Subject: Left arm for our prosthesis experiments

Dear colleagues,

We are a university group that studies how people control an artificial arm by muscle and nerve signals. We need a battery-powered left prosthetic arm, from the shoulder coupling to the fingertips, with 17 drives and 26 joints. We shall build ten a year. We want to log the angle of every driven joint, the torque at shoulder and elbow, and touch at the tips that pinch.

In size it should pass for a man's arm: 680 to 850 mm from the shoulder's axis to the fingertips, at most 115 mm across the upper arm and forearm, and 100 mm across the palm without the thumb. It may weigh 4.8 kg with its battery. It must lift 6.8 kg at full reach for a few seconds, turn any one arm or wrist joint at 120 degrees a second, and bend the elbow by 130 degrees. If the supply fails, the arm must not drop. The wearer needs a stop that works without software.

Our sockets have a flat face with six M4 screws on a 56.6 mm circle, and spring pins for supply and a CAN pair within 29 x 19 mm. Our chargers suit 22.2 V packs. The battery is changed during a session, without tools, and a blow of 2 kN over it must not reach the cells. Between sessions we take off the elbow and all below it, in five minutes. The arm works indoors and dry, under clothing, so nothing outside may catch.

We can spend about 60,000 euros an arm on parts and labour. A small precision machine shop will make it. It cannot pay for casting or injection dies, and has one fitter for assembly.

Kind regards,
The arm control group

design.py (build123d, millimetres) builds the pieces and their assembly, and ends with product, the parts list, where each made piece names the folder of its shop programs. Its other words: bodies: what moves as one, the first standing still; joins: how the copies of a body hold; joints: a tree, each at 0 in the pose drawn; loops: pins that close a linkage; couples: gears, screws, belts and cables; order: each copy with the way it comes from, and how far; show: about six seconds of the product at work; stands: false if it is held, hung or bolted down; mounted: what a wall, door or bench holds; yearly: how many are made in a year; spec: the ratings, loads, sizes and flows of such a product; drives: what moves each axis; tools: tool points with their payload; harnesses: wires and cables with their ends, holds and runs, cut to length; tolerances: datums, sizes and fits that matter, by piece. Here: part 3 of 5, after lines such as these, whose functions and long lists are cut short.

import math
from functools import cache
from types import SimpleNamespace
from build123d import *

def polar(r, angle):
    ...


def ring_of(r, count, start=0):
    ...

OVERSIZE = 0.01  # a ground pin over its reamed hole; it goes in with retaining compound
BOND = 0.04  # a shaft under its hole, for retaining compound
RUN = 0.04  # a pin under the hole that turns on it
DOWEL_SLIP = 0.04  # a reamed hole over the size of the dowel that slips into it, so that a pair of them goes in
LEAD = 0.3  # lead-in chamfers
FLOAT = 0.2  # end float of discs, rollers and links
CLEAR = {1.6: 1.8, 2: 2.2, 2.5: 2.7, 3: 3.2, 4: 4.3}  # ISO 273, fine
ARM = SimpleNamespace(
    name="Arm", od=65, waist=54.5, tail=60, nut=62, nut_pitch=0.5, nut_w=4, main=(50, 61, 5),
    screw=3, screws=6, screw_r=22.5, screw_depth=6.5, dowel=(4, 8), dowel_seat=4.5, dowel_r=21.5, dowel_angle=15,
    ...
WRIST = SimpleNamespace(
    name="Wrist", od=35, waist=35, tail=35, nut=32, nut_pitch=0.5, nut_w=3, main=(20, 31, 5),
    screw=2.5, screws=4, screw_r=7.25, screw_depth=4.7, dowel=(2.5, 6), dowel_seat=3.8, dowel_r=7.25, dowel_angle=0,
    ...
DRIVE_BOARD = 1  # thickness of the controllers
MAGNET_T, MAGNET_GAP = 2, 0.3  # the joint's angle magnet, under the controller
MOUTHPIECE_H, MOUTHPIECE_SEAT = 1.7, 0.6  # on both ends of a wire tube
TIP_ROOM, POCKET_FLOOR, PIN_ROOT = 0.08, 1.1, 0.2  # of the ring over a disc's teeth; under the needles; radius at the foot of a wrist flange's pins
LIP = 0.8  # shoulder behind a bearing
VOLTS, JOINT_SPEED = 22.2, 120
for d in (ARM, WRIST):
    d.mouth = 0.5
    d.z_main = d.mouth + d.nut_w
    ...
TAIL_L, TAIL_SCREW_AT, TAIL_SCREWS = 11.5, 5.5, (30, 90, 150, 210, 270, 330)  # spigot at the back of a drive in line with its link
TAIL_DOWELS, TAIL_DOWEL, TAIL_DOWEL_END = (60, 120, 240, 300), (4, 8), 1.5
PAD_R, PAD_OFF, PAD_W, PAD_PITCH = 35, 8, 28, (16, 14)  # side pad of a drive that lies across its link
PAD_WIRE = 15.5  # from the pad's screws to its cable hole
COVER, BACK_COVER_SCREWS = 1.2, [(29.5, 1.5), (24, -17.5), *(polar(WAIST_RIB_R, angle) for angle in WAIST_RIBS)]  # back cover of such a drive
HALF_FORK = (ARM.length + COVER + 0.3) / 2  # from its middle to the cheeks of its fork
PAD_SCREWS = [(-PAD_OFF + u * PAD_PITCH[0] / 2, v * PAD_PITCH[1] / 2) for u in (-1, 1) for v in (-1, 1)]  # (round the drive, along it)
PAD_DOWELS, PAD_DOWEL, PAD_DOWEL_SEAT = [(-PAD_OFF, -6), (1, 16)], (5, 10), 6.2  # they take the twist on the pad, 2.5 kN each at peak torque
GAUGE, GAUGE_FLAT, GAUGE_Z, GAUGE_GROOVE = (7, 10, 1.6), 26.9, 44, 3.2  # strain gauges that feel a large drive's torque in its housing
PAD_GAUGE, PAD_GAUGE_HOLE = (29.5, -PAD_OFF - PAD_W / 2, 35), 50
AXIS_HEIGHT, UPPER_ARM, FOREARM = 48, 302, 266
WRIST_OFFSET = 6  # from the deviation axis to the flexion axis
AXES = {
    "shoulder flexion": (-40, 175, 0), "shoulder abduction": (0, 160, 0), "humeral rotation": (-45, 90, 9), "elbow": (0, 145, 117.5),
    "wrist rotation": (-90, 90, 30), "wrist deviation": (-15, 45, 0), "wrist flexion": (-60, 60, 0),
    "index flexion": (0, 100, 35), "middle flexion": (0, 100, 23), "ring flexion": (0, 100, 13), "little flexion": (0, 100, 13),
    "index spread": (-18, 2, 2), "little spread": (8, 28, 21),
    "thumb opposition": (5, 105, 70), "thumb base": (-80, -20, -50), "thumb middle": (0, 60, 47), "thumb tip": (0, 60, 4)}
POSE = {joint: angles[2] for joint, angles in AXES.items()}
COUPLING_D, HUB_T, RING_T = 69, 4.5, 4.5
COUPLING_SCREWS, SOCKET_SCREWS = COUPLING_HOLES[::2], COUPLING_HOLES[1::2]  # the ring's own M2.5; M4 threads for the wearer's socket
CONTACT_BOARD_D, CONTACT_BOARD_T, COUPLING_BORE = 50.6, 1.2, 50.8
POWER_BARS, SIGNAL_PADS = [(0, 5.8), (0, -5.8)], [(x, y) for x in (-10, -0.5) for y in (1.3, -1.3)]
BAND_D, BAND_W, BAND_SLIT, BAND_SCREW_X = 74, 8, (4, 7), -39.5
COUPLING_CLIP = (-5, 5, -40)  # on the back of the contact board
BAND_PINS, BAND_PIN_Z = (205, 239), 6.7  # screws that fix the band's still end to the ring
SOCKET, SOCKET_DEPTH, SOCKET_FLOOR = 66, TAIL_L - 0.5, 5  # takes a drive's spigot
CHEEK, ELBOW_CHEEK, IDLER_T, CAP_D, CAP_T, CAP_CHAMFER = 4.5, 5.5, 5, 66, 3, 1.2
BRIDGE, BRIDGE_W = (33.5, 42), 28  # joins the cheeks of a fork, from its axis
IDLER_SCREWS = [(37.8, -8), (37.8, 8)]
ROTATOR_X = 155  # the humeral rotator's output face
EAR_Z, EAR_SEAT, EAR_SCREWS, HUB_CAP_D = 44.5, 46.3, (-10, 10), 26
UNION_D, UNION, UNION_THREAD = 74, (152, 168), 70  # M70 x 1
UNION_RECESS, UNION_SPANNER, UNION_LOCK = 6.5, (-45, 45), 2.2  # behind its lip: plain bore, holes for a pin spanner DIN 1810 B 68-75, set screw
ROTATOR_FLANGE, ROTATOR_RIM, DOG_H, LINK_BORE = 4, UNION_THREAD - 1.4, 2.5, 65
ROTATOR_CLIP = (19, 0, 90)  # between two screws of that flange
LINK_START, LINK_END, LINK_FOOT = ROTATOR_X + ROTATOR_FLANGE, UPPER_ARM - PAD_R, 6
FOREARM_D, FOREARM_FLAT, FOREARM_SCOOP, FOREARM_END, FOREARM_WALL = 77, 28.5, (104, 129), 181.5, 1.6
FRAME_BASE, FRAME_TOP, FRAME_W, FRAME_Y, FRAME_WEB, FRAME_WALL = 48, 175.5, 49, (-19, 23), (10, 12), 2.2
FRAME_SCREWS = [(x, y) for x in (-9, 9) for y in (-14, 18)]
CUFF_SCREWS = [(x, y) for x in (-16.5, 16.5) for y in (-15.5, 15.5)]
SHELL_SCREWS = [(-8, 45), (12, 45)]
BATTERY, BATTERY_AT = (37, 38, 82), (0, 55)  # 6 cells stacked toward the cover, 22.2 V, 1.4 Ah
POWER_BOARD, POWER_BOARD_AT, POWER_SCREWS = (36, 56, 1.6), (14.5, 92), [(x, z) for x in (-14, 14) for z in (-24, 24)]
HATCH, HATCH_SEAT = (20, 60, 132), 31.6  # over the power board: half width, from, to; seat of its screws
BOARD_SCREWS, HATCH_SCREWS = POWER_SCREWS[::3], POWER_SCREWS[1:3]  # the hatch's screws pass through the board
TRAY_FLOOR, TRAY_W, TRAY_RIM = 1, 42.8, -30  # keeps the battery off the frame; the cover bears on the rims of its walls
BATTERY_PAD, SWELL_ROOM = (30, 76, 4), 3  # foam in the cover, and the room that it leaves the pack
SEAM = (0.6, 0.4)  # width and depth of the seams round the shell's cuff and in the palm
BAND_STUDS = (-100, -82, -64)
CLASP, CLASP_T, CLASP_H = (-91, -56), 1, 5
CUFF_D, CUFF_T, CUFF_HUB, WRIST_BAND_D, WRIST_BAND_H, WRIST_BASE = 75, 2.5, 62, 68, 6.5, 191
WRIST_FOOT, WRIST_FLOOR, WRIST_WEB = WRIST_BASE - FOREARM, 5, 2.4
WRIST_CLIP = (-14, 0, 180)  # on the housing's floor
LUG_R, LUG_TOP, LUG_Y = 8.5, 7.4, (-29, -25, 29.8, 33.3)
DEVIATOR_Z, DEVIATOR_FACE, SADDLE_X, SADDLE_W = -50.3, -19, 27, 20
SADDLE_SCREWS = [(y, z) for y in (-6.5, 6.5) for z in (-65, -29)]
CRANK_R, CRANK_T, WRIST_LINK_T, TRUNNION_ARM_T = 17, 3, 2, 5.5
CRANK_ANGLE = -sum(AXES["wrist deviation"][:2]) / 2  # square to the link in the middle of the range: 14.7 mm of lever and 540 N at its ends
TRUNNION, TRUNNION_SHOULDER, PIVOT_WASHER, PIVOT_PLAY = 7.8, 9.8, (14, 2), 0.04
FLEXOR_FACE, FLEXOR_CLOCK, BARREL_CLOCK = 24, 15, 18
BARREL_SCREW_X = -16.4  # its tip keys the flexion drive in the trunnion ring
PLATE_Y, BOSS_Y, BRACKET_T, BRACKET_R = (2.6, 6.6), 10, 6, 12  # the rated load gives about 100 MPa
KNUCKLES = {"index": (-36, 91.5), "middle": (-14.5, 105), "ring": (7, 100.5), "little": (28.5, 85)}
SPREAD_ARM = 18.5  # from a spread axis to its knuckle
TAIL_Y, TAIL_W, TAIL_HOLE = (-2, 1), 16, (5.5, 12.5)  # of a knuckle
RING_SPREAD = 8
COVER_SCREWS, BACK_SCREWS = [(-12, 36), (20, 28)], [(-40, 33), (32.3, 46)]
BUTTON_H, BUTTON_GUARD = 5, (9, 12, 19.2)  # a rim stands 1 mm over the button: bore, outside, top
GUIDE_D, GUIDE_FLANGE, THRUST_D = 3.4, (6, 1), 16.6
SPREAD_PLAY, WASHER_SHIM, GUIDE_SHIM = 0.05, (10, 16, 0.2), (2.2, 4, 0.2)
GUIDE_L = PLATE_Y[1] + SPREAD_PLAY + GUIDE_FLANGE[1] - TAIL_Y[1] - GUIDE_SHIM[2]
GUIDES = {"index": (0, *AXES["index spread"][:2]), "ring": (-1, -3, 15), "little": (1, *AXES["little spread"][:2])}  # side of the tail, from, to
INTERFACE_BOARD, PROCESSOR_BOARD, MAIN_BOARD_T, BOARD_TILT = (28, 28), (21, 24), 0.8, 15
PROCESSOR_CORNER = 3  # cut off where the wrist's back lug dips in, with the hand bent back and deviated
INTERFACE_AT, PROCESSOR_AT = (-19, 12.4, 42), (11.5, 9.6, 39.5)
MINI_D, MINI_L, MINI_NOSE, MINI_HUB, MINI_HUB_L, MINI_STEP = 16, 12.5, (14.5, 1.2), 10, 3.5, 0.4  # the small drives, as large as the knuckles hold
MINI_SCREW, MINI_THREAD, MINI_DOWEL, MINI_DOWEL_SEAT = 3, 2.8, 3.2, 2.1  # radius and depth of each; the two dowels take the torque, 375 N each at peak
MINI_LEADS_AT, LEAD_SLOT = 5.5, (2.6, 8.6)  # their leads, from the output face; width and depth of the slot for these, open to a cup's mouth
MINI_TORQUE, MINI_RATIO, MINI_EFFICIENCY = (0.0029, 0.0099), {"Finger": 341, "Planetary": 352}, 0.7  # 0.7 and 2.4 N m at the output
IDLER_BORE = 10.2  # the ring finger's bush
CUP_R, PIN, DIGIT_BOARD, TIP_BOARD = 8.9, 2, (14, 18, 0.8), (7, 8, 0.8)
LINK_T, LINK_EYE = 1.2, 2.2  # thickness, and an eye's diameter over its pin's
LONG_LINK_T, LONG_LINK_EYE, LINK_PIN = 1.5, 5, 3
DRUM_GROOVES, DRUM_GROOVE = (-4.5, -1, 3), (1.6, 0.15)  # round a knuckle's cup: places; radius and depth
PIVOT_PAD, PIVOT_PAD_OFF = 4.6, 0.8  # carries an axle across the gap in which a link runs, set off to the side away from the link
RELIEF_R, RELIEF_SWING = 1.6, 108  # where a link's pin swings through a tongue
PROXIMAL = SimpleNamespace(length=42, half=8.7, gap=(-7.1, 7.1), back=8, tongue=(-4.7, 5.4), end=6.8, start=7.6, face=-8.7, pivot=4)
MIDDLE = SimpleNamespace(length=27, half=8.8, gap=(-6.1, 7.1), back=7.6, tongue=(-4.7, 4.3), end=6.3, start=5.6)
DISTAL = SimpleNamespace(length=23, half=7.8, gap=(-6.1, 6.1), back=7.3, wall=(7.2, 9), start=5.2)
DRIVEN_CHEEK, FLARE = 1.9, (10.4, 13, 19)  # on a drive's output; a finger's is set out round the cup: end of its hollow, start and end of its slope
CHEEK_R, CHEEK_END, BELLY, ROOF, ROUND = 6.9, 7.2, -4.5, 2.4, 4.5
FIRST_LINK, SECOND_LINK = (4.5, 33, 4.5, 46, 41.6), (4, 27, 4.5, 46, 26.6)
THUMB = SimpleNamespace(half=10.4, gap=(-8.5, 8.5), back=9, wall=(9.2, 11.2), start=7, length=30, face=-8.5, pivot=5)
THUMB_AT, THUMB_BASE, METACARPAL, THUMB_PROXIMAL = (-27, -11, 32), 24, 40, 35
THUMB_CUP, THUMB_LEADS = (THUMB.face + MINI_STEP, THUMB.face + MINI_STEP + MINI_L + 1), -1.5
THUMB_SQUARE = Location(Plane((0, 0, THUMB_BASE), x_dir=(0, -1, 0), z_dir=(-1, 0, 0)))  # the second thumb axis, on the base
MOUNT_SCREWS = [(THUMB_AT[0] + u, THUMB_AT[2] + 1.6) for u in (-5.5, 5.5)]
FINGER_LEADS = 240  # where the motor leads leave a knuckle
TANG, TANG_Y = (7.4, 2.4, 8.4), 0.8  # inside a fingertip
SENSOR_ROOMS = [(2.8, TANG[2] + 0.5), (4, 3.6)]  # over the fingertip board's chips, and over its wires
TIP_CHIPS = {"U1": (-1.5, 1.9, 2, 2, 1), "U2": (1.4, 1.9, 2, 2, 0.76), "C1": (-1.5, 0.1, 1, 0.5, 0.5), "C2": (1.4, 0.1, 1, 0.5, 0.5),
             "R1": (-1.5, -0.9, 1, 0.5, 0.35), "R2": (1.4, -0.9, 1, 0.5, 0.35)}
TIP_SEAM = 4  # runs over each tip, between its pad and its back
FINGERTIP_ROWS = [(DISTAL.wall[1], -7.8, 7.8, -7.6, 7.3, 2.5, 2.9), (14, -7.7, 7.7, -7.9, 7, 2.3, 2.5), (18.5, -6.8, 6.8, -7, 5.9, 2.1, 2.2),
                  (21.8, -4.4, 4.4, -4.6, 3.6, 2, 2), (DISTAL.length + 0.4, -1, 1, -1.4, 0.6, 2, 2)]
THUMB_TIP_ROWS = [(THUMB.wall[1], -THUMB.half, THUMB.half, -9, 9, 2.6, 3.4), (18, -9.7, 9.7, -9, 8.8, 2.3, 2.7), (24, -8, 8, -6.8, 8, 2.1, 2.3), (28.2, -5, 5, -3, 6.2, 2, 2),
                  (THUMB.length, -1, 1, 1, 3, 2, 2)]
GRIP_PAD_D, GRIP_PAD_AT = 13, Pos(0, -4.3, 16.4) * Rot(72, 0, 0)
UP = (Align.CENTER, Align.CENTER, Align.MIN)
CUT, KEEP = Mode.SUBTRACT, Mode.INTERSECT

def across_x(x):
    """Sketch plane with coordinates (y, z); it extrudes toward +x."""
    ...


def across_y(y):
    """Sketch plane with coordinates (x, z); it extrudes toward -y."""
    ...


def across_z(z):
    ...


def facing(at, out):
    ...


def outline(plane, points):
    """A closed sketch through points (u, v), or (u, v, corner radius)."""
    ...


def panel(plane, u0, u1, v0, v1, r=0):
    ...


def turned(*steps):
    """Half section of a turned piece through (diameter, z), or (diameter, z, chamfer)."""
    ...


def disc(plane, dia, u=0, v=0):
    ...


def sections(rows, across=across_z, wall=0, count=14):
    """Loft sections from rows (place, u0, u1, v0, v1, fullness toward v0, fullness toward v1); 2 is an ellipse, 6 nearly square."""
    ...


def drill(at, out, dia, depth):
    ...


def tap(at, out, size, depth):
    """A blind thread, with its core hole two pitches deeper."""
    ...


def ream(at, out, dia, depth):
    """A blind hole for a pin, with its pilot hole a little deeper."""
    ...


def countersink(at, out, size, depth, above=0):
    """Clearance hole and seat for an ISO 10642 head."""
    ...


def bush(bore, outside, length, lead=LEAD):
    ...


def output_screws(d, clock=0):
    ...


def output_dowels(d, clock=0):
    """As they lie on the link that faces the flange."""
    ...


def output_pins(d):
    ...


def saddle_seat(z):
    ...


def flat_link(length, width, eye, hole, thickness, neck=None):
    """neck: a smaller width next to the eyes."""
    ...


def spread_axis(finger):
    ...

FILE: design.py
@cache
def make_board_shelf():
    """A floor with four ribs that carry the main boards, the processor's at an angle, as the back of the hand falls away."""
    (x, y, z), floor = INTERFACE_AT, PLATE_Y[1]
    left, start = x - INTERFACE_BOARD[0] / 2, z - INTERFACE_BOARD[1] / 2
    slope = lambda along: (PROCESSOR_AT[0] + polar(along, -BOARD_TILT)[0], PROCESSOR_AT[1] + polar(along, -BOARD_TILT)[1])
    ribs = [((u, y), (u + 1.2, y)) for u in (left, left + INTERFACE_BOARD[0] - 1.2)] + [(slope(u), slope(u + 1.5)) for u in (-10, 0.5)]
    with BuildPart() as shelf:
        extrude(panel(across_z(start), left, ribs[-1][1][0], floor, floor + 1), 22)
        for a, b in ribs:
            extrude(outline(across_z(start), [a, b, (b[0], floor), (a[0], floor)]), 22)
        extrude(disc(across_y(floor), 3, *COVER_SCREWS[0]), -1, mode=CUT)
    return shelf.part


@cache
def make_flat_board(width, length, thickness):
    with BuildPart() as board:
        Box(width, length, thickness, align=UP)
    return board.part


@cache
def make_processor_board():
    with BuildPart() as board:
        Box(*PROCESSOR_BOARD, MAIN_BOARD_T, align=UP)
        chamfer(board.edges().filter_by(Axis.Z).group_by(Axis.X)[-1].sort_by(Axis.Y)[0], PROCESSOR_CORNER)
    return board.part


@cache
def make_power_button():
    with BuildPart() as button:
        Box(6, 6, 2.6, align=UP)
        Cylinder(3, BUTTON_H, align=UP)
        fillet(button.edges().sort_by(Axis.Z)[-1], 1)
    return button.part


# ================================================================ small drives: z = 0 is the output face
@cache
def make_mini_case():
    (nose, high), back, pocket = MINI_NOSE, MINI_STEP + MINI_L, MINI_HUB_L + 0.1
    with BuildPart() as case:
        revolve(turned((MINI_HUB + 0.1, MINI_STEP), (nose - FLOAT, MINI_STEP), (nose - FLOAT, MINI_STEP + high), (MINI_D, MINI_STEP + high), (MINI_D, back, LEAD), (0, back),
                       (0, pocket), (MINI_HUB + 0.1, pocket)), Axis.Z)
    return case.part


@cache
def make_mini_output():
    with BuildPart() as output:
        Cylinder(MINI_HUB / 2, MINI_HUB_L, align=UP)
        for x, y in ring_of(MINI_SCREW, 2):
            drill((x, y, 0), (0, 0, -1), 2, MINI_THREAD)
        for x, y in ring_of(MINI_DOWEL, 2, 90):
            drill((x, y, 0), (0, 0, -1), PIN + DOWEL_SLIP, MINI_THREAD)
    return output.part


@cache
def make_spread_idler():
    """Stands in for a drive's output under the ring finger."""
    shaft, top = IDLER_BORE - RUN, BOSS_Y - PLATE_Y[0] + MINI_STEP + 0.05
    with BuildPart() as hub:
        revolve(turned((0, 0), (shaft, 0, LEAD), (shaft, top), (13, top), (13, top + LIP), (0, top + LIP)), Axis.Z)
        for x, y in ring_of(MINI_SCREW, 2):
            tap((x, y, 0), (0, 0, -1), 2, 4)
    return hub.part


@cache
def make_spread_bush():
    """Long enough to take the ring finger's grip as a couple."""
    return bush(IDLER_BORE, MINI_NOSE[0], BOSS_Y - TAIL_Y[1] - 0.05)


@cache
def make_spread_washer():
    return bush(MINI_HUB + 0.1, THRUST_D, PLATE_Y[0] - TAIL_Y[1] - WASHER_SHIM[2] - SPREAD_PLAY, 0.15)


@cache
def make_spread_guide():
    """Screwed to a knuckle's tail; its flange rides on the back of the plate, and the spread link turns on its shank."""
    neck, (flange, thick) = GUIDE_L - GUIDE_FLANGE[1], GUIDE_FLANGE
    with BuildPart() as guide:
        revolve(turned((CLEAR[2], 0), (GUIDE_D - RUN, 0, 0.1), (GUIDE_D - RUN, neck), (flange, neck), (flange, neck + thick, 0.2), (CLEAR[2], neck + thick)), Axis.Z)
    return guide.part


# ================================================================ digits
def cross_hole(y, z, x0, x1, dia):
    drill((x1, y, z), (1, 0, 0), dia, x1 - x0)


def stud_at(link):
    """(y, z) of the pin on which a link starts, on the back of its joint."""
    return polar(link[0], link[1])[::-1]


def eye_at(link):
    """(y, z) of the pin on which it ends, on the palm side of the next joint."""
    return polar(link[2], -link[3])[::-1]


def digit_section(s, z=-10, belly=-20):
    return outline(across_z(z), [(-s.half, belly), (s.half, belly), (s.half, s.back, ROUND), (-s.half, s.back, ROUND)])


def fork(s, end, back_end):
    """Two cheeks as far as end, joined by a back, with the gap under it as far as back_end."""
    extrude(disc(across_x(-s.half), 2 * CHEEK_R), 2 * s.half)
    extrude(outline(across_x(-s.half), [(BELLY, 0), (CHEEK_R, 0), (CHEEK_R, s.start), (s.back, s.start), (s.back, end), (BELLY, end)]), 2 * s.half)
    extrude(outline(across_x(s.gap[0]), [(-20, -20), (20, -20), (20, s.start), (s.back - ROOF, s.start), (s.back - ROOF, back_end), (-20, back_end)]), s.gap[1] - s.gap[0], mode=CUT)


def driven_end(s):
    """Two screws and two dowels into a small drive's output, and a pivot pin opposite."""
    for side in (1, -1):
        countersink((s.face - DRIVEN_CHEEK, 0, side * MINI_SCREW), (-1, 0, 0), 2, 3)
        cross_hole(side * MINI_DOWEL, 0, s.face - DRIVEN_CHEEK, 0, PIN)
    cross_hole(0, 0, 0, s.half, PIN)


def linked_end(s, link, pin):
    """The axle and the link's pin both pass through both cheeks."""
    cross_hole(0, 0, -s.half, s.half, PIN)
    cross_hole(*eye_at(link), -s.half, s.half, pin)


def tongue(s, link, pin):
    """The round end that lies in the next phalanx's fork, cut away where the pin of that phalanx's link swings."""
    root, start = s.length - 5.4, 90 + link[3]
    with BuildSketch(mode=Mode.PRIVATE) as relief:
        add(outline(Plane.XY, [(0, 0), *(polar(12, start + RELIEF_SWING * k / 2) for k in range(3))]))
        Circle(link[2] - pin / 2 - FLOAT + RELIEF_R, mode=CUT)
        offset(amount=RELIEF_R)
    with BuildSketch(mode=Mode.PRIVATE) as side:
        add(disc(Plane.XY, 2 * s.end, 0, s.length))
        add(panel(Plane.XY, -20, 20, 0, root), mode=CUT)
        add(outline(Plane.XY, [(BELLY, root), (s.back - ROOF, root), (s.back - ROOF, s.length - CHEEK_END), (s.back, s.length - CHEEK_END),
                               (s.back, s.length - 1), (s.end - 1, s.length + 1), (BELLY, s.length)]))
        add(Pos(0, s.length) * relief.sketch, mode=CUT)
    return across_x(s.tongue[0]) * side.sketch.face()


@cache
def make_knuckle():
    """Cup for the finger's drive, on a tail that fits any of the palm's four seats; of steel, with the long link's stud in one piece with it."""
    mouth, floor, pivot = PROXIMAL.face + MINI_STEP, PROXIMAL.tongue[1], -SPREAD_ARM
    with BuildPart() as knuckle:
        extrude(disc(across_x(mouth), 2 * CUP_R), floor - mouth)
        for x in DRUM_GROOVES:
            revolve(Rot(-40, 0, 0) * disc(Plane.XY, 2 * DRUM_GROOVE[0], x, CUP_R + DRUM_GROOVE[0] - DRUM_GROOVE[1]), Axis.X, 260, mode=CUT)
        extrude(outline(across_y(TAIL_Y[1]), [(-TAIL_W / 2, 0), (floor, 0), (floor, -11), (TAIL_W / 2, -14), (TAIL_W / 2, pivot - 15, 2.4), (-TAIL_W / 2, pivot - 15, 2.4)]),
                TAIL_Y[1] - TAIL_Y[0])
        extrude(disc(across_y(PLATE_Y[0] - MINI_STEP), WASHER_SHIM[0] - 0.1, 0, pivot), 1.5)
        cross_hole(0, 0, mouth, mouth + MINI_L, MINI_D + BOND)
        extrude(panel(Plane(across_x(mouth).location * Rot(0, 0, FINGER_LEADS)), 0, 12, -LEAD_SLOT[0] / 2, LEAD_SLOT[0] / 2), LEAD_SLOT[1], mode=CUT)
        extrude(disc(across_x(floor), LINK_PIN, *stud_at(FIRST_LINK)), LONG_LINK_T + 0.1)
        extrude(disc(across_x(floor), PIVOT_PAD, 0, -PIVOT_PAD_OFF), LONG_LINK_T + 0.1)
        cross_hole(0, 0, 0, PROXIMAL.gap[1], PIN + RUN)
        for side in (1, -1):
            countersink((0, TAIL_Y[0] + 0.2, pivot + side * MINI_SCREW), (0, -1, 0), 2, 5, 1)
            drill((side * MINI_DOWEL, TAIL_Y[0], pivot), (0, -1, 0), PIN, 5)
        for side, *_ in GUIDES.values():
            drill((side * TAIL_HOLE[0], TAIL_Y[1], pivot - TAIL_HOLE[1]), (0, 1, 0), 2, 4)
    return knuckle.part


@cache
def make_proximal_phalanx():
    s, (hollow, slope, end) = PROXIMAL, FLARE
    outside = s.face - DRIVEN_CHEEK
    with BuildPart() as cheek:
        with BuildSketch(across_x(outside)):
            Circle(CHEEK_R)
            add(outline(Plane.XY, [(BELLY, 0), (CHEEK_R, 0), (s.back - ROUND, slope), (s.back - ROUND, end), (BELLY, end)]))
        extrude(amount=DRIVEN_CHEEK)
        extrude(outline(across_y(s.back), [(outside, slope), (s.face, end), (outside, end)]), 20, mode=CUT)
    with BuildPart() as phalanx:
        fork(s, s.length - CHEEK_END, s.length)
        extrude(tongue(s, FIRST_LINK, LINK_PIN), s.tongue[1] - s.tongue[0])
        extrude(disc(across_x(s.tongue[1]), PIVOT_PAD, PIVOT_PAD_OFF, s.length), LONG_LINK_T + 0.1)
        rib = [(4.6, s.length - 4), (4.6, s.length - 5.4), (2.8, s.length - 5.4, RELIEF_R), (2.8, s.length - 13, 2.5)]  # ties the tongue to the back
        extrude(outline(across_y(s.back - ROOF), rib + [(-x, *more) for x, *more in reversed(rib)]), ROOF)
        extrude(digit_section(s), 70, mode=KEEP)
        extrude(panel(across_y(s.back), s.face, 0, -10, s.start), 20, mode=CUT)
        extrude(panel(across_y(s.back - ROOF), s.face, 0, -10, hollow, RELIEF_R), 20, mode=CUT)
        add(cheek.part)
        driven_end(s)
        cross_hole(0, s.length, -s.half, s.half, PIN + RUN)
        y, z = stud_at(SECOND_LINK)
        ream((s.tongue[0], y, s.length + z), (-1, 0, 0), PIN, 6.7)
        for z in (hollow, s.length / 2):
            cross_hole(0.5, z, 0, s.half, 1.5)  # for oiling the link
    return phalanx.part


@cache
def make_middle_phalanx():
    s = MIDDLE
    with BuildPart() as phalanx:
        fork(s, s.length - CHEEK_END, s.length)
        extrude(tongue(s, SECOND_LINK, PIN), s.tongue[1] - s.tongue[0])
        extrude(disc(across_x(s.tongue[0]), PIVOT_PAD, PIVOT_PAD_OFF, s.length), -LINK_T - 0.1)
        extrude(disc(across_x(0), 4, 0, s.length), DISTAL.gap[1] - 0.1)
        extrude(digit_section(s), 70, mode=KEEP)
        linked_end(s, FIRST_LINK, LINK_PIN)
        cross_hole(0, s.length, -s.half, s.half, PIN + RUN)
    return phalanx.part


def tip_seat(s):
    """End wall and tang of a last phalanx."""
    z0, z1 = s.wall
    fork(s, z1, z0)
    extrude(panel(across_z(z1), -TANG[0] / 2, TANG[0] / 2, TANG_Y, TANG_Y + TANG[1]), TANG[2])
    extrude(digit_section(s), 70, mode=KEEP)
    extrude(panel(across_z(z0 - 1), -2.2, s.gap[1], -10, TANG_Y), z1 - z0 + 1, mode=CUT)  # for the sensor's wires


@cache
def make_distal_phalanx():
    with BuildPart() as phalanx:
        tip_seat(DISTAL)
        linked_end(DISTAL, SECOND_LINK, PIN)
    return phalanx.part


def digit_pad(s, start, end, deep):
    with BuildPart() as pad:
        extrude(outline(across_z(start), [(-s.half, BELLY), (-s.half, -deep, deep + BELLY - 0.2), (s.half, -deep, deep + BELLY - 0.2), (s.half, BELLY)]), end - start)
        extrude(outline(across_x(-20), [(0, start), (BELLY - 1, start), (-deep - 0.5, start + 3.6), (-deep - 0.5, end - 3.6), (BELLY - 1, end), (0, end)]), 40, mode=KEEP)
        extrude(panel(across_y(BELLY + 0.8), -4, 4, start + 3, end - 3, 1), 1)
    return pad.part


@cache
def make_proximal_pad():
    return digit_pad(PROXIMAL, 8.2, PROXIMAL.length - CHEEK_END, 8.5)


@cache
def make_middle_pad():
    return digit_pad(MIDDLE, CHEEK_END, MIDDLE.length - 6.6, 8)


def tip_pocket(z, room):
    return panel(across_z(z), -TANG[0] / 2 - 0.15, TANG[0] / 2 + 0.15, TANG_Y - room, TANG_Y + TANG[1] + 0.15)


def tip_body(s, rows, rooms=SENSOR_ROOMS):
    """rooms: how far the pocket reaches from the tang toward the palm, and how deep, in steps."""
    with BuildPart() as seam:
        extrude(panel(across_y(TIP_SEAM), -20, 20, s.wall[1], 40), -SEAM[0])
        loft(sections(rows, wall=SEAM[1], count=12), mode=CUT)
    with BuildPart() as tip:
        loft(sections(rows, count=12))
        add(seam.part, mode=CUT)
        for room, deep in rooms:
            extrude(tip_pocket(s.wall[1], room), deep, taper=0.8, mode=CUT)
    return tip.part


@cache
def make_sensor_tip():
    return tip_body(DISTAL, FINGERTIP_ROWS)


@cache
def make_sensor_potting():
    """Poured into the hanging tip under vacuum, it fills the room over the chips and the pressure cell's port,
    so that a touch on the rubber presses on the cell's membrane; z = 0 is the tip's mouth"""
    (room, deep), (_, level) = SENSOR_ROOMS
    top = TANG_Y - TIP_BOARD[2]
    with BuildPart() as potting:
        extrude(tip_pocket(0, room), deep, taper=0.8)
        extrude(panel(across_y(top), -10, 10, level, 20), 10, mode=KEEP)
        for x, y, wide, long, high in TIP_CHIPS.values():
            with Locations((x, top - high / 2, TANG[2] / 2 + y)):
                Box(wide, high, long, mode=CUT)
    return potting.part


@cache
def make_plain_tip():
    with BuildPart() as tip:
        add(tip_body(DISTAL, FINGERTIP_ROWS, [(0.15, TANG[2] + 0.5)]))
        extrude(disc(Plane(GRIP_PAD_AT), GRIP_PAD_D + 0.3), 6, mode=CUT)
    return tip.part


@cache
def make_grip_pad():
    r = GRIP_PAD_D / 2
    with BuildPart() as pad:
        with BuildSketch(Plane.XZ):
            with BuildLine():
                Polyline((0, 3), (0, 0), (r, 0), (r, 0.9))
                TangentArc((0, 3), (r, 0.9), tangent=(1, 0))
            make_face()
        revolve(axis=Axis.Z)
    return pad.part


@cache
def make_long_finger_link():
    return flat_link(FIRST_LINK[4], LINK_PIN, LONG_LINK_EYE, LINK_PIN + RUN, LONG_LINK_T, LINK_PIN - 0.8)


@cache
def make_short_finger_link():
    return flat_link(SECOND_LINK[4], PIN + 0.6, PIN + LINK_EYE, PIN + RUN, LINK_T, PIN - 0.3)


@cache
def make_spread_link():
    return flat_link(SPREAD_LINK, 3, GUIDE_D + LINK_EYE, GUIDE_D, LINK_T)


# ================================================================ thumb
def thumb_cup(place, stem):
    """Cup for a small drive on a block with the limits stem (y from, y to, z from, z to), with the boss for the next fork's pivot pin."""
    mouth, floor = THUMB_CUP
    with BuildPart(mode=Mode.PRIVATE) as cup:
        extrude(disc(across_x(mouth), 2 * CUP_R), floor - mouth)
        extrude(panel(across_x(mouth), *stem), floor - mouth)
        extrude(disc(across_x(floor), 4.4), THUMB.gap[1] - 0.1 - floor)
    add(place * cup.part)
    extrude(place * disc(across_x(mouth + MINI_L), MINI_D + BOND), -MINI_L - 0.5, mode=CUT)
    extrude(place * disc(across_x(0), PIN + RUN), THUMB.gap[1], mode=CUT)


@cache
def make_thumb_mount():
    """Holds the opposition drive in front of the palm frame."""
    with BuildPart() as mount:
        thumb_cup(Location(), (-CUP_R, CUP_R, THUMB_AT[1] - PLATE_Y[0], 0))
        extrude(panel(across_x(THUMB_CUP[0]), 0, 12, -LEAD_SLOT[0] / 2, LEAD_SLOT[0] / 2), LEAD_SLOT[1], mode=CUT)
        for x, z in MOUNT_SCREWS:
            tap((THUMB_AT[2] - z, x - THUMB_AT[0], THUMB_AT[1] - PLATE_Y[0]), (0, 0, -1), 2.5, 4.7)
    return mount.part


@cache
def make_thumb_base():
    """Fork on the opposition drive; its cup stands square to that axis."""
    s, end = THUMB, THUMB_BASE - CUP_R
    with BuildPart() as base:
        fork(s, end - 2, 11)
        extrude(digit_section(s), 70, mode=KEEP)
        thumb_cup(THUMB_SQUARE, (2 - CUP_R - 4.5, 0, -CUP_R, CUP_R))
        extrude(panel(across_y(-THUMB_CUP[0] - LEAD_SLOT[1]), -LEAD_SLOT[0] / 2, LEAD_SLOT[0] / 2, 9, THUMB_BASE), -12, mode=CUT)
        driven_end(s)
    return base.part


def thumb_segment(length):
    s = THUMB
    with BuildPart() as segment:
        fork(s, length - MINI_D / 2 - 0.1, length - CUP_R)
        extrude(digit_section(s), 70, mode=KEEP)
        extrude(panel(across_y(s.back - ROOF), THUMB_CUP[1], s.gap[1], length / 2, length), 20, mode=CUT)  # the bus passes beside the cup
        thumb_cup(Pos(0, 0, length), (BELLY, CUP_R, -CUP_R, 0))
        with BuildSketch(across_x(THUMB_CUP[0] + LEAD_SLOT[1])):  # the motor's leads slide in with it, through the cheek's end and the cup's wall
            with Locations((THUMB_LEADS, length - MINI_D / 2)):
                SlotOverall(6, LEAD_SLOT[0], rotation=90)
        extrude(amount=-2 * s.half, mode=CUT)
        driven_end(s)
        with BuildSketch(across_x(-s.half)):
            with Locations((0, length / 2 - 1)):
                SlotOverall(length - 24, 8, rotation=90)
        extrude(amount=0.4, mode=CUT)
    return segment.part


@cache
def make_thumb_metacarpal():
    return thumb_segment(METACARPAL)


@cache
def make_thumb_proximal():
    return thumb_segment(THUMB_PROXIMAL)


@cache
def make_thumb_distal():
    with BuildPart() as phalanx:
        tip_seat(THUMB)
        driven_end(THUMB)
    return phalanx.part


@cache
def make_thumb_cover(length):
    return digit_pad(THUMB, 9, length - 8.8, 9)


@cache
def make_thumb_tip():
    return tip_body(THUMB, THUMB_TIP_ROWS)


# ================================================================ where the copies go
PLACES, BODIES, JOINS, JOINTS, COUPLES, LOOPS, MOTORS, SCREWS = {}, {}, [], [], [], [], [], {}


def put(piece, body, place):
    PLACES.setdefault(piece, []).append(place)
    copy = f"{piece}-{len(PLACES[piece])}"
    BODIES.setdefault(body, []).append(copy)
    return copy


def join(how, *pairs):
    JOINS.extend([a, b, how] for a, b in pairs)


def spot(frame, *point):
    return [round(v, 3) for v in (frame * Pos(*point)).position]


def way(frame, *direction):
    return [round(v, 6) for v in ((frame * Pos(*direction)).position - frame.position).normalized()]


def step(copies, frame=None, direction=None, travel=30):
    copies = [copies] if isinstance(copies, str) else list(copies)
    return {"put": copies, "from": way(frame, *direction), "travel": travel} if frame else {"put": copies}


def threaded_in(copy, frame, *moves):
    """A step whose way, from its place outward, has several straight moves."""
    return {"put": [copy], "path": [[a - b for a, b in zip(spot(frame, *move), spot(frame, 0, 0, 0))] for move in moves]}


def group(name, *steps):
    return {"group": name, "steps": list(steps)}


def screw_in(standard, size, length, body, frame, seats, out):
    """Screws that go in side by side, all of class 10.9 and set with medium thread locker; gives their step of the order."""
    piece = f"{ {'ISO4762': 'Cap', 'ISO7380': 'Button', 'ISO7045': 'Pan', 'ISO10642': 'Countersunk', 'ISO4026': 'Set'}[standard]} screw M{size}x{length}"
    SCREWS[piece] = {"bought": f"{standard} M{size}x{length}", "finish": "blackened steel" if size > 2 else "zinc steel"}
    return step([put(piece, body, frame * facing(seat, out)) for seat in seats], frame, out, length + 8)

def hinge(name, on, moves, frame, axis, limits=None, pose=0):
    JOINTS.append({"name": name, "type": "hinge", "on": on, "moves": moves, "at": spot(frame, 0, 0, 0), "axis": way(frame, *axis)})
    if limits:
        JOINTS[-1]["range"] = [round(v - pose, 1) for v in limits]


def bearing(kind, place, outer_body, inner_body):
    return put(f"{kind} outer ring", outer_body, place), put(f"{kind} inner ring", inner_body, place)


def fit_drive(d, joint, frame, kind, case, output, sense, clock=0, crank=None):
    """A whole drive in a housing of that kind, between the bodies case and output.
    sense is 1 if the output turns in the case about the drive's +z as the joint counts up; clock is the angle at which the gear stack and output stand;
    crank names the output's own hinge where a linkage lies between it and the joint."""
    n, at, gear = d.name, lambda z, x=0, y=0: frame * Pos(x, y, z), lambda z, x=0, y=0: frame * Rot(0, 0, clock) * Pos(x, y, z)
    housing = put(kind, case, frame)
    rotor_body, crank_body = f"{joint} rotor", f"{joint} eccentric"
    front, rear = (lambda c: step(c, frame, (0, 0, -1), d.length + 5)), (lambda c: step(c, frame, (0, 0, 1), d.length + 5))

    stator, rotor = put(f"{n} motor stator", case, at(d.z_stack)), put(f"{n} motor rotor", rotor_body, at(d.z_stack))
    shaft, hub = put(f"{n} rotor shaft", rotor_body, frame), put(f"{n} rotor hub", rotor_body, frame)
    fore, aft = (bearing(f"{n} shaft bearing", at(z), case, rotor_body) for z in (d.z_wall + LIP, d.z_rear))
    bell, board = put(f"{n} end bell", case, frame), put(f"{n} controller", case, at(d.z_board))
    wheel, steady = put(f"{n} code wheel", rotor_body, frame), put(f"{n} tube bush", rotor_body, at(d.z_shaft - d.steady[1]))

    track = put(f"{n} friction ring", case, at(d.z_rollers - FLOAT))
    carrier = put(f"{n} roller carrier", crank_body, at(d.z_carrier))
    axles = [put(f"{n} roller axle", crank_body, at(d.z_wall - FLOAT - d.axle_l, x, y)) for x, y in ring_of(d.orbit, 3)]
    rollers = [put(f"{n} friction roller", f"{joint} roller {k}", at(d.z_rollers, x, y)) for k, (x, y) in enumerate(ring_of(d.orbit, 3), 1)]
    plate = put(f"{n} clutch plate", case, at(d.z_plate))
    clutch = *bearing(f"{n} clutch", at(d.z_plate + FLOAT), case, crank_body), put(f"{n} clutch input hub", crank_body, at(d.z_plate + FLOAT))

    eccentric, ring = put(f"{n} eccentric", crank_body, gear(0)), put(f"{n} cycloid ring", case, gear(d.z_ring))
    needles = put(f"{n} needle set", case, gear(d.z_ring + POCKET_FLOOR + FLOAT / 2))
    seats = [gear(z) * Rot(0, 0, 180 * k) * Pos(d.throw, 0, 0) for k, z in enumerate(d.z_discs)]
    discs = [put(f"{n} cycloid disc", f"{joint} disc {k}", seat) for k, seat in enumerate(seats, 1)]
    cams = [bearing(f"{n} cam bearing", seat, f"{joint} disc {k}", crank_body) for k, seat in enumerate(seats, 1)]
    flange, tube = put(f"{n} output flange", output, gear(0)), put(f"{n} wire tube", output, at(d.dish_depth - MOUTHPIECE_SEAT))
    mouths = [put(f"{n} tube mouthpiece", output, place) for place in (at(d.dish_depth) * Rot(180, 0, 0), at(d.z_magnet + MAGNET_T))]
    pins = [put(f"{n} output pin", output, gear(d.z_plate - FLOAT - d.pin_l, x, y)) for x, y in output_pins(d) if d is ARM]
    dowels = [dowel(*d.dowel, output, gear(0), (x, -y, d.dowel_seat), BACK_Z) for x, y in output_dowels(d)]
    pilot = bearing(f"{n} pivot bearing", at(d.z_web - d.journal[2]), output, crank_body)
    main, nut = bearing(f"{n} output bearing", at(d.z_main), case, output), put(f"{n} bearing nut", case, at(d.mouth))
    collar, joint_magnet = put(f"{n} bearing collar", output, frame), put(f"{n} joint encoder magnet", output, at(d.z_magnet))

    join("glue", (stator, housing), (rotor, hub), (hub, shaft), (bell, housing), (wheel, shaft), (steady, shaft), (track, housing), (plate, housing),
         (clutch[0], plate), (ring, housing), (tube, flange), (collar, flange), (joint_magnet, tube), (main[1], flange), (aft[0], bell), *((m, tube) for m in mouths))
    join("press", (fore[0], housing), (fore[1], shaft), (aft[1], shaft), (clutch[2], carrier), (clutch[1], eccentric),
         (pilot[0], flange), (pilot[1], eccentric), (main[0], housing), *((a, carrier) for a in axles), *((p, flange) for p in pins + dowels),
         *((c[0], disc) for c, disc in zip(cams, discs)), *((c[1], eccentric) for c in cams))

    hinge(crank_body, case, crank_body, at(d.z_plate), (0, 0, 1))
    hinge(rotor_body, crank_body, rotor_body, at(d.z_stack), (0, 0, 1))
    COUPLES.append({"follows": crank_body, "drive": crank or joint, "ratio": -sense * d.cycloid_ratio, "between": [discs[0], pins[0] if pins else flange]})
    for k, (disc, seat) in enumerate(zip(discs, seats), 1):
        hinge(f"{joint} disc {k}", crank_body, f"{joint} disc {k}", seat, (0, 0, 1))
        COUPLES.append({"follows": f"{joint} disc {k}", "drive": crank_body, "ratio": -d.needles / d.cycloid_ratio, "between": [disc, needles]})
    for k, (roller, (x, y)) in enumerate(zip(rollers, ring_of(d.orbit, 3)), 1):
        hinge(f"{joint} roller {k}", crank_body, f"{joint} roller {k}", at(d.z_rollers, x, y), (0, 0, 1))
        COUPLES.append({"follows": f"{joint} roller {k}", "drive": crank_body, "ratio": -2 - d.sun / d.roller, "between": [roller, track], "friction": True})
    COUPLES.append({"follows": rotor_body, "drive": f"{joint} roller 1", "ratio": -d.roller / d.sun, "between": [shaft, rollers[0]], "friction": True})
    MOTORS.append({"joint": joint, "by": [stator, rotor], "rated": d.rated, "peak": d.peak, "speed": JOINT_SPEED, "brake": True})

    order = group(
        f"{joint} drive", step(housing), rear(fore), rear(stator),
        group(f"{joint} rotor set", step(shaft), rear(steady), rear(hub), rear(rotor), rear(aft)), rear(f"@{joint} rotor set"),
        rear(bell), rear(wheel), front(track), front(rollers),
        # The clutch's input hub is pressed onto the carrier while both lie free on the anvil; its dogs then drop into the inner ring's slots.
        group(f"{joint} carrier set", step(carrier), rear(axles), front(clutch[2])),
        group(f"{joint} clutch set", step(plate), rear(clutch[:2]), rear(f"@{joint} carrier set")), front(f"@{joint} clutch set"),
        group(f"{joint} ring set", step(ring), rear(needles)), front(f"@{joint} ring set"),
        group(f"{joint} disc set", step(eccentric), *(side(c) for side, cam, disc in zip((front, rear), cams, discs) for c in (cam, disc))),
        front(f"@{joint} disc set"),
        group(f"{joint} output set", step(flange), *([rear(pins)] if pins else []), front(dowels), rear(pilot), front(main), front(collar), front(tube), front(mouths[0])),
        front(f"@{joint} output set"), front(nut), rear(joint_magnet), rear(mouths[1]), rear(board),
        screw_in("ISO7045", d.board_screw, 4, case, frame, [(x, y, d.z_board + DRIVE_BOARD) for x, y in ring_of(d.board_r, 2, 90)], (0, 0, 1)))
    drive = SimpleNamespace(order=order, put=f"@{joint} drive", housing=housing, flange=flange, board=board, stator=stator, tube=tube, frame=frame, face=gear(0), size=d)
    if d is ARM:
        drive.gauge_place = frame * (placed(PAD_GAUGE, X, BACK_Y) if kind == "Cross housing" else placed((GAUGE_FLAT, 0, GAUGE_Z), Y, X))
        drive.gauge = put("Torque gauge", case, drive.gauge_place)
        join("glue", (drive.gauge, housing))
        order["steps"].append(step(drive.gauge, drive.gauge_place, Z))
    if not crank:
        x, y, heading = d.clip_at
        drive.side = -1 if joint == "wrist flexion" else 1  # of the socket from which the bus goes down the tube
        drive.clip = bus_clip(d, board, case, at(d.z_board + DRIVE_BOARD), x, drive.side * y, drive.side * heading)
        order["steps"].append(drive.clip.step)
    return drive


def bus_clip(d, holder, body, face, x, y, heading):
    """A clip that is bonded on the plane z = 0 of that frame; gives its step of the order and its hold on a harness."""
    place = face * Pos(x, y, d.clip_h) * Rot(0, 0, heading)
    clip = put(f"{d.name} bus clip", body, place)
    join("glue", (clip, holder))
    return SimpleNamespace(copy=clip, step=step(clip, face, Z, 10), hold={"by": clip, "at": spot(place, 0, 0, 0), "along": way(place, *X)})


def screw_to_output(drive, standard, length, body, under):
    d = drive.size
    return screw_in(standard, d.screw, length, body, drive.face, [(x, y, -under) for x, y in output_screws(d)], (0, 0, -1))


def fasten_tail(drive, holder, body):
    """Dowels and screws an inline drive in its holder's socket."""
    z, steps = ARM.length - TAIL_SCREW_AT, []
    for side in (drive.frame * Rot(0, 0, angle) for angle in TAIL_DOWELS):
        pin = dowel(*TAIL_DOWEL, body, side, (SOCKET / 2 + TAIL_DOWEL_END, 0, z), BACK_X)
        join("press", (pin, holder), (pin, drive.housing))
        steps.append(step(pin, side, X, 12))
    return steps + [screw_in("ISO7380", 3, 6, body, drive.frame * Rot(0, 0, angle), [(SOCKET / 2, 0, z)], X) for angle in TAIL_SCREWS]


def axis(name, on, moves, frame, direction):
    """A driven joint; gives the frame of the link that it moves."""
    hinge(name, on, moves, frame, direction, AXES[name][:2], POSE[name])
    return frame * Rot(*(POSE[name] * v for v in direction))


def placed(origin, x, z):
    return Location(Plane(origin, x_dir=x, z_dir=z))


def dowel(dia, length, body, frame, start, direction):
    piece = f"Dowel {dia}x{length}"
    SCREWS[piece] = {"bought": f"hardened and ground oversize dowel pin {dia + OVERSIZE:g} x {length}, steel", "material": "hardened steel"}
    return put(piece, body, frame * facing(start, direction))


X, Y, Z = (1, 0, 0), (0, 1, 0), (0, 0, 1)
BACK_X, BACK_Y, BACK_Z = (-1, 0, 0), (0, -1, 0), (0, 0, -1)
BODIES["coupling"], CLIPS = [], {}
CENTRE = Pos(0, 0, AXIS_HEIGHT)
OUTPUT_Y = -PAD_R - SOCKET_FLOOR - ARM.length
SHOULDER = axis("shoulder flexion", "coupling", "shoulder", CENTRE * Pos(0, OUTPUT_Y, 0), BACK_Y) * Pos(0, -OUTPUT_Y, 0)
UPPER = axis("shoulder abduction", "shoulder", "upper arm", SHOULDER, Z)
HUMERUS = axis("humeral rotation", "upper arm", "elbow link", UPPER * Pos(ROTATOR_X, 0, 0), X) * Pos(-ROTATOR_X, 0, 0)
FORE = axis("elbow", "elbow link", "forearm", HUMERUS * Pos(UPPER_ARM, 0, 0), BACK_Y) * Rot(0, 90, 0)
CUFF = axis("wrist rotation", "forearm", "wrist", FORE * Pos(0, 0, WRIST_BASE), BACK_Z) * Pos(0, 0, -WRIST_FOOT)
GIMBAL = axis("wrist deviation", "wrist", "wrist barrel", CUFF, Y)
HAND = axis("wrist flexion", "wrist barrel", "palm", GIMBAL * Pos(0, 0, WRIST_OFFSET), X)

# ---------------------------------------------------------------- the seven arm and wrist drives
flexor = fit_drive(ARM, "shoulder flexion", SHOULDER * placed((0, OUTPUT_Y, 0), BACK_Z, Y), "Inline housing", "shoulder", "coupling", 1, 90)
abductor = fit_drive(ARM, "shoulder abduction", SHOULDER * placed((0, 0, HALF_FORK), BACK_Y, BACK_Z), "Cross housing", "shoulder", "upper arm", -1)
rotator = fit_drive(ARM, "humeral rotation", UPPER * placed((ROTATOR_X, 0, 0), Y, BACK_X), "Inline housing", "upper arm", "elbow link", -1, -POSE["humeral rotation"])
elbow = fit_drive(ARM, "elbow", HUMERUS * placed((UPPER_ARM, -HALF_FORK, 0), BACK_X, Y), "Cross housing", "elbow link", "forearm", -1, -POSE["elbow"])
pronator = fit_drive(WRIST, "wrist rotation", FORE * placed((0, 0, WRIST_BASE), Y, BACK_Z), "Wrist drive housing", "forearm", "wrist", 1, POSE["wrist rotation"])
CRANK = CUFF * Pos(0, DEVIATOR_FACE, DEVIATOR_Z)
hinge("deviation crank", "wrist", "crank", CRANK, Y)
deviator = fit_drive(WRIST, "wrist deviation", CRANK * placed((0, 0, 0), (-1, 0, 1), Y), "Wrist drive housing", "wrist", "crank", 1, CRANK_ANGLE - 45, "deviation crank")
bender = fit_drive(WRIST, "wrist flexion", GIMBAL * placed((FLEXOR_FACE, 0, WRIST_OFFSET), (0, *polar(1, -BARREL_CLOCK)), BACK_X), "Wrist drive housing", "wrist barrel", "palm", -1,
                   FLEXOR_CLOCK - BARREL_CLOCK)


def fit_coupling():
    face = CENTRE * placed((0, OUTPUT_Y, 0), X, BACK_Y)
    at, out = lambda z, x=0, y=0: face * Pos(x, y, z), lambda c: step(c, face, Z)
    top = HUB_T + CONTACT_BOARD_T
    hub, board, ring = put("Coupling hub", "coupling", face), put("Contact board", "coupling", at(HUB_T)), put("Coupling ring", "coupling", at(HUB_T))
    insulator, band = put("Contact insulator", "coupling", at(top)), put("Coupling band", "coupling", at(0.5))
    contacts = [put(kind, "coupling", at(top, x, y)) for kind, spots in (("Power contact", POWER_BARS), ("Signal contact", SIGNAL_PADS)) for x, y in spots]
    join("solder", *((c, board) for c in contacts))
    join("glue", (insulator, board), (board, hub))
    join("clamp", (band, ring))
    CLIPS["coupling"] = bus_clip(ARM, board, "coupling", at(HUB_T) * Rot(180, 0, 0), *COUPLING_CLIP)
    return [out(hub), screw_to_output(flexor, "ISO10642", 10, "coupling", HUB_T - 0.1),
            group("contact set", step(board), CLIPS["coupling"].step), out("@contact set"), out(contacts), out(insulator), out(ring),
            screw_in("ISO4762", 2.5, 6, "coupling", face, [(x, y, HUB_T + RING_T - 2.5) for x, y in COUPLING_SCREWS], Z), out(band),
            *(screw_in("ISO7045", 2, 6, "coupling", face * Rot(0, 0, angle), [(BAND_D / 2, 0, BAND_PIN_Z)], X) for angle in BAND_PINS),
            screw_in("ISO4762", 3, 16, "coupling", face, [(BAND_SCREW_X, 16, 0.5 + BAND_W / 2)], Y)]


def dowel_pad(drive, body):
    pins = [dowel(*PAD_DOWEL, body, drive.frame, (PAD_R - PAD_DOWEL_SEAT, y, HALF_FORK + z), X) for y, z in PAD_DOWELS]
    join("press", *((pin, drive.housing) for pin in pins))
    return step(pins, drive.frame, X)


def close_cross_drive(drive, body):
    sleeve, cover = put("Drive sleeve", body, drive.frame), put("Back cover", body, drive.frame * Pos(0, 0, ARM.length))
    join("glue", (sleeve, drive.housing))
    drive.cover = cover
    return [step(sleeve, drive.frame, Z, 50), step(cover, drive.frame, Z),
            screw_in("ISO10642", 2, 4, body, drive.frame, [(x, y, ARM.length + COVER) for x, y in BACK_COVER_SCREWS], Z)]


def fit_idler(drive, frame, fork_body, drive_body):
    cheek, rings = put("Idler cheek", fork_body, frame), bearing("Arm pivot bearing", frame, fork_body, drive_body)
    join("press", (rings[0], cheek), (rings[1], drive.cover))
    return [step(rings, frame, Z), step(cheek, frame, Z), screw_in("ISO10642", 4, 12, fork_body, frame, [(x, y, IDLER_T) for x, y in IDLER_SCREWS], Z)]


def fit_shoulder():
    seat = SHOULDER * placed((0, -PAD_R, 0), X, BACK_Y)
    bracket, liner = put("Shoulder bracket", "shoulder", seat), put("Shoulder grommet", "shoulder", seat * facing((PAD_OFF, -PAD_WIRE, SOCKET_FLOOR - 1), BACK_Z))
    caps = [put("Shoulder cap", "shoulder", flexor.frame * Rot(0, 0, turn)) for turn in (0, 180)]
    join("glue", (liner, bracket), *((cap, bracket) for cap in caps))  # the caps on a few spots, to be prised off
    return [abductor.order, step(abductor.put), dowel_pad(abductor, "shoulder"), step(bracket, seat, Z), step(liner, seat, Z),
            screw_in("ISO10642", 4, 10, "shoulder", seat, [(-u, v, SOCKET_FLOOR - 1) for u, v in PAD_SCREWS], Z),
            group("flexion module", flexor.order, step(flexor.put), *fit_coupling()), step("@flexion module", seat, Z), *fasten_tail(flexor, bracket, "shoulder"),
            *(step(cap, flexor.frame, (0, side, 0), 50) for cap, side in zip(caps, (1, -1)))]


def fit_upper_arm():
    yoke = put("Upper arm yoke", "upper arm", UPPER)
    return [step(yoke, UPPER, Z, 90), screw_to_output(abductor, "ISO10642", 10, "upper arm", CHEEK),
            rotator.order, step(rotator.put, UPPER, X), *fasten_tail(rotator, yoke, "upper arm")]


def close_upper_arm():
    shell, below = put("Upper arm shell", "upper arm", UPPER), UPPER * placed((0, 0, -HALF_FORK), X, BACK_Z)
    caps = put("Hub cap", "upper arm", UPPER * Pos(0, 0, HALF_FORK + CHEEK)), put("Hub cap", "upper arm", below * Pos(0, 0, IDLER_T))
    return [*close_cross_drive(abductor, "shoulder"), *fit_idler(abductor, below, "upper arm", "shoulder"), step(caps[0], UPPER, Z), step(caps[1], below, Z), step(shell, UPPER, X, 180),
            *(screw_in("ISO7380", 3, 12, "upper arm", UPPER, [(x, 0, side * EAR_SEAT) for x in EAR_SCREWS], (0, 0, side)) for side in (1, -1))]


def fit_elbow_link():
    ring = put("Union ring", "elbow link", HUMERUS * placed((UNION[0], 0, 0), Y, X))
    flange, link = put("Rotator flange", "elbow link", HUMERUS * placed((ROTATOR_X, 0, 0), Y, X)), put("Elbow link", "elbow link", HUMERUS)
    CLIPS["rotator"] = bus_clip(ARM, flange, "elbow link", PLACES["Rotator flange"][0] * Pos(0, 0, ROTATOR_FLANGE), *ROTATOR_CLIP)
    return [step(ring, HUMERUS, X), step(flange, HUMERUS, X), screw_to_output(rotator, "ISO10642", 8, "elbow link", ROTATOR_FLANGE), CLIPS["rotator"].step,
            group("elbow module", elbow.order, step(elbow.put), dowel_pad(elbow, "elbow link"), step(link, HUMERUS, BACK_X),
                  screw_in("ISO4762", 4, 12, "elbow link", HUMERUS, [(LINK_END - LINK_FOOT, y, z) for z, y in PAD_SCREWS], BACK_X)),
            step("@elbow module", HUMERUS, X), screw_in("ISO4026", 3, 3, "elbow link", HUMERUS, [(ROTATOR_X + UNION_LOCK, ROTATOR_RIM / 2 + 3, 0)], Y)]


POWER_PLACE = FORE * placed((0, *POWER_BOARD_AT), BACK_X, Y)


def fit_forearm_frame():
    yoke, frame, board = put("Elbow yoke", "forearm", FORE), put("Forearm frame", "forearm", FORE), put("Power board", "forearm", POWER_PLACE)
    cap = put("Elbow cap", "forearm", FORE * placed((0, -HALF_FORK - ELBOW_CHEEK, 0), X, BACK_Y))
    return [group("forearm frame", step(frame), step(yoke, FORE, BACK_Z), screw_in("ISO10642", 4, 14, "forearm", FORE, [(x, y, BRIDGE[0]) for x, y in FRAME_SCREWS], BACK_Z),
                  step(board, FORE, Y), screw_in("ISO7045", 2, 4, "forearm", POWER_PLACE, [(x, y, POWER_BOARD[2]) for x, y in BOARD_SCREWS], Z)),
            threaded_in("@forearm frame", FORE, (0, -5.5, 0), (0, 0, 80)), step(cap, FORE, BACK_Y), screw_to_output(elbow, "ISO10642", 14, "forearm", ELBOW_CHEEK + CAP_T),
            *close_cross_drive(elbow, "elbow link"), *fit_idler(elbow, FORE * placed((0, HALF_FORK, 0), Z, Y), "forearm", "elbow link")]


def fit_cuff():
    shell, end = put("Forearm shell", "forearm", FORE), FORE * Pos(0, 0, FOREARM_END)
    plate, band = put("Cuff plate", "forearm", end), put("Wrist band", "forearm", end * Pos(0, 0, CUFF_T))
    clasp = put("Band clasp", "forearm", end * Pos(0, 0, CUFF_T + (WRIST_BAND_H - CLASP_H) / 2))
    join("glue", (pronator.housing, plate))
    return [step(shell, FORE, Z, 200), screw_in("ISO10642", 2.5, 8, "forearm", FORE, [(FOREARM_FLAT, y, z) for y, z in SHELL_SCREWS], X),
            step(plate, FORE, Z), screw_in("ISO4762", 3, 8, "forearm", end, [(x, y, CUFF_T) for x, y in CUFF_SCREWS], Z),
            pronator.order, step(pronator.put, FORE, Z, 60), step(band, FORE, Z), step(clasp, FORE, BACK_Y),
            *(screw_in("ISO7045", 2, 6, "forearm", end * Rot(0, 0, angle), [(WRIST_BAND_D / 2 + CLASP_T * (angle > CLASP[0]), 0, CUFF_T + WRIST_BAND_H / 2)], X) for angle in BAND_STUDS)]


def fit_battery():
    battery = put("Battery", "forearm", FORE * Pos(BATTERY_AT[0], FRAME_WEB[0] - TRAY_FLOOR - BATTERY[1] / 2, BATTERY_AT[1]))
    tray, cover, span, hatch = (put(piece, "forearm", FORE) for piece in ("Battery tray", "Battery cover", "Battery span", "Board hatch"))
    pad = put("Battery pad", "forearm", FORE * placed((0, FRAME_WEB[0] - TRAY_FLOOR - BATTERY[1] - SWELL_ROOM, BATTERY_AT[1] + BATTERY[2] / 2), X, Y))
    join("glue", (tray, "Forearm frame-1"), (span, cover), (pad, span))
    join("snap", (cover, "Forearm shell-1"))
    swung = {**threaded_in("@battery lid", FORE, (0, -0.4, 3.5), (0, -40, 0)), "turn": {"at": spot(FORE, 0, -FOREARM_D / 2, BRIDGE[1]), "axis": way(FORE, *X), "angle": 8}}
    return [step(hatch, FORE, Y), screw_in("ISO4762", 2, 20, "forearm", POWER_PLACE, [(x, y, HATCH_SEAT - POWER_BOARD_AT[0]) for x, y in HATCH_SCREWS], Z),
            step(tray, FORE, BACK_Y, 60), step(battery, FORE, BACK_Y, 60), group("battery lid", step(cover), step(span, FORE, Y), step(pad, FORE, Y)), swung]


def fit_wrist():
    housing, saddle = put("Wrist housing", "wrist", CUFF), put("Deviator saddle", "wrist", CUFF)
    liner = put("Wrist grommet", "wrist", CUFF * facing((0, 0, WRIST_FOOT + WRIST_WEB), BACK_Z))
    (ex, ez), face = polar(CRANK_R, 180 - CRANK_ANGLE), DEVIATOR_FACE - CRANK_T
    crank = put("Deviator crank", "crank", CRANK * placed((0, 0, 0), (ex, 0, ez), BACK_Y))
    ring, guard = put("Trunnion ring", "wrist barrel", GIMBAL), put("Barrel guard", "wrist barrel", GIMBAL * Pos(0, 0, WRIST_OFFSET))
    cap = put("Wrist drive cap", "wrist barrel", bender.frame * Pos(0, 0, WRIST.length))
    link = put("Wrist link", "wrist link", CUFF * placed((ex, face - 0.1, ez), BACK_Z, BACK_Y))
    link_pins = [put(piece, body, CUFF * facing((ex, face, ez + z), BACK_Y)) for piece, body, z in (("Trunnion link pin", "wrist barrel", 0), ("Wrist link pin", "crank", DEVIATOR_Z))]
    hinge("wrist link", "wrist barrel", "wrist link", CUFF * Pos(ex, face - 1, ez), Y)
    LOOPS.append({"between": ["wrist link", "crank"], "at": spot(CUFF, ex, face - 1, ez + DEVIATOR_Z), "axis": way(CUFF, *Y)})
    join("glue", (deviator.housing, saddle), (bender.housing, ring), (guard, bender.housing), (liner, housing))
    join("press", (link_pins[0], ring), (link_pins[1], crank), (cap, bender.housing))
    pivots, washers = [], []
    for inside, out in ((LUG_Y[1], BACK_Y), (LUG_Y[2], Y)):
        rings = bearing("Wrist pivot bearing", CUFF * facing((0, inside, 0), out), "wrist", "wrist barrel")
        pin = put("Wrist pivot pin", "wrist barrel", CUFF * facing((0, inside + WRIST.journal[2] * out[1], 0), out))
        join("press", (rings[0], housing), (rings[1], pin), (pin, ring))
        washer = put("Wrist thrust washer", "wrist barrel", CUFF * facing((0, inside - (PIVOT_WASHER[1] + PIVOT_PLAY) * out[1], 0), out))
        join("glue", (washer, ring))
        washers.append(step(washer, CUFF, out))
        pivots += [step(rings, CUFF, out), step(pin, CUFF, out)]
    CLIPS["wrist"] = bus_clip(WRIST, housing, "wrist", CUFF * Pos(0, 0, WRIST_FOOT + WRIST_WEB), *WRIST_CLIP)
    return [group("wrist shell", step(housing), step(liner, CUFF, Z, 90), CLIPS["wrist"].step), step("@wrist shell", CUFF, Z), screw_to_output(pronator, "ISO7380", 6, "wrist", WRIST_WEB),
            group("wrist works", deviator.order, step(deviator.put), step(saddle, CUFF, Y, 50), step(crank, CUFF, BACK_Y),
                  screw_to_output(deviator, "ISO10642", 6, "crank", CRANK_T),
                  group("barrel", bender.order, step(bender.put), step(ring, GIMBAL, BACK_X, 60), *washers,
                        screw_in("ISO4762", 2.5, 6, "wrist barrel", GIMBAL, [(BARREL_SCREW_X, face, WRIST_OFFSET)], BACK_Y), step(guard, GIMBAL, (0, -1, 2))),
                  step(link, CUFF, BACK_Y), step(link_pins[1], CUFF, BACK_Y), step("@barrel", CUFF, Z), step(link_pins[0], CUFF, BACK_Y)),
            step("@wrist works", CUFF, Z, 100),
            *(screw_in("ISO4762", 2.5, length, "wrist", CUFF, [(saddle_seat(z), y, z) for y, z in SADDLE_SCREWS[k::2]], X) for k, length in enumerate((10, 6))), *pivots]


# ---------------------------------------------------------------- hand
def small_drive(kind, joint, face, case, output, holder, turned_by=0):
    """A digit's gear motor with its output face on that frame; gives its two copies."""
    copies = put(f"{kind} drive case", case, face), put(f"{kind} drive output", output, face * Rot(0, 0, turned_by))
    join("glue", (copies[0], holder))
    rated, peak = (round(torque * MINI_RATIO[kind] * MINI_EFFICIENCY, 1) for torque in MINI_TORQUE)
    MOTORS.append({"joint": joint, "by": list(copies), "rated": rated, "peak": peak, "speed": 330})
    SMALL[joint].case, SMALL[joint].face = copies[0], face
    return copies


def small_controller(joint, body, place, holder):
    board = put("Digit controller", body, place)
    join("glue", (board, holder))  # insulating thermal tape that peels off
    SMALL[joint].board, SMALL[joint].place = board, place
    return step(board, place, Z)


def fasten_fork(s, piece, body, frame):
    """Dowels and screws a fork to a small drive's output, and pins its other cheek."""
    outside, pin = s.face - DRIVEN_CHEEK, dowel(PIN, s.pivot, body, frame, (s.half, 0, 0), BACK_X)
    keys = [dowel(PIN, 4, body, frame, (s.face + MINI_DOWEL_SEAT, side * MINI_DOWEL, 0), BACK_X) for side in (1, -1)]
    join("press", *((p, piece) for p in (pin, *keys)))
    return [step(keys, frame, BACK_X), screw_in("ISO10642", 2, 4, body, frame, [(outside, 0, side * MINI_SCREW) for side in (1, -1)], BACK_X), step(pin, frame, X)]


def link_angle(link, length, angle):
    """How far a crossed link bends the next joint when this one stands at angle."""
    stud, stud_angle, pin, pin_angle, bar = link
    along, back = polar(stud, stud_angle + angle)
    span = math.hypot(back, length - along)
    return math.degrees(math.atan2(back, length - along) + math.acos((bar ** 2 - span ** 2 - pin ** 2) / (2 * pin * span))) - pin_angle


def fit_link(piece, name, start, end, across, first, last, thickness=LINK_T):
    """A flat link from a pin of the body first to a pin of the body last; start and end lie in its middle plane."""
    place = Location(Plane(start, x_dir=Vector(end) - Vector(start), z_dir=across))
    hinge(name, first, name, place, Z)
    LOOPS.append({"between": [name, last], "at": end, "axis": across})
    return put(piece, name, place * Pos(0, 0, -thickness / 2))


def fit_tip(kind, s, phalanx, body, frame):
    tip = put(kind, body, frame)
    join("glue", (tip, phalanx))
    if kind == "Plain tip":
        pad = put("Grip pad", body, frame * GRIP_PAD_AT)
        join("glue", (pad, tip))
        return [step(tip, frame, Z, 12), step(pad, frame * GRIP_PAD_AT, Z)]
    place = frame * placed((0, TANG_Y, s.wall[1] + TANG[2] / 2), X, BACK_Y)
    board = put("Fingertip board", body, place)
    potting = put("Sensor potting", body, frame * Pos(0, 0, s.wall[1]))
    join("glue", (board, phalanx), (potting, board), (potting, tip))
    SMALL[body] = SimpleNamespace(board=board, place=place)
    return [step(board, frame, BACK_Y), step(tip, frame, Z, 12), {**step(potting), "in_place": "poured"}]


SMALL, FRAMES = {joint: SimpleNamespace() for joint in AXES}, {}
SPREAD = {"index": POSE["index spread"], "middle": 0, "ring": RING_SPREAD, "little": POSE["little spread"]}
SEATS = {finger: HAND * Pos(spread_axis(finger)[0], 0, spread_axis(finger)[1]) * Rot(0, SPREAD[finger], 0) for finger in KNUCKLES}
SPREAD_PINS = {finger: SEATS[finger] * Pos(side * TAIL_HOLE[0], TAIL_Y[1], -TAIL_HOLE[1]) for finger, (side, *_) in GUIDES.items()}
SPREAD_LINK = (SPREAD_PINS["little"].position - SPREAD_PINS["ring"].position).length
for finger in ("index", "little"):
    hinge(f"{finger} spread", "palm", f"{finger} knuckle", SEATS[finger] * Pos(0, PLATE_Y[0], 0), Y, AXES[f"{finger} spread"][:2], SPREAD[finger])
hinge("ring spread", "palm", "ring knuckle", SEATS["ring"] * Pos(0, PLATE_Y[0], 0), Y)
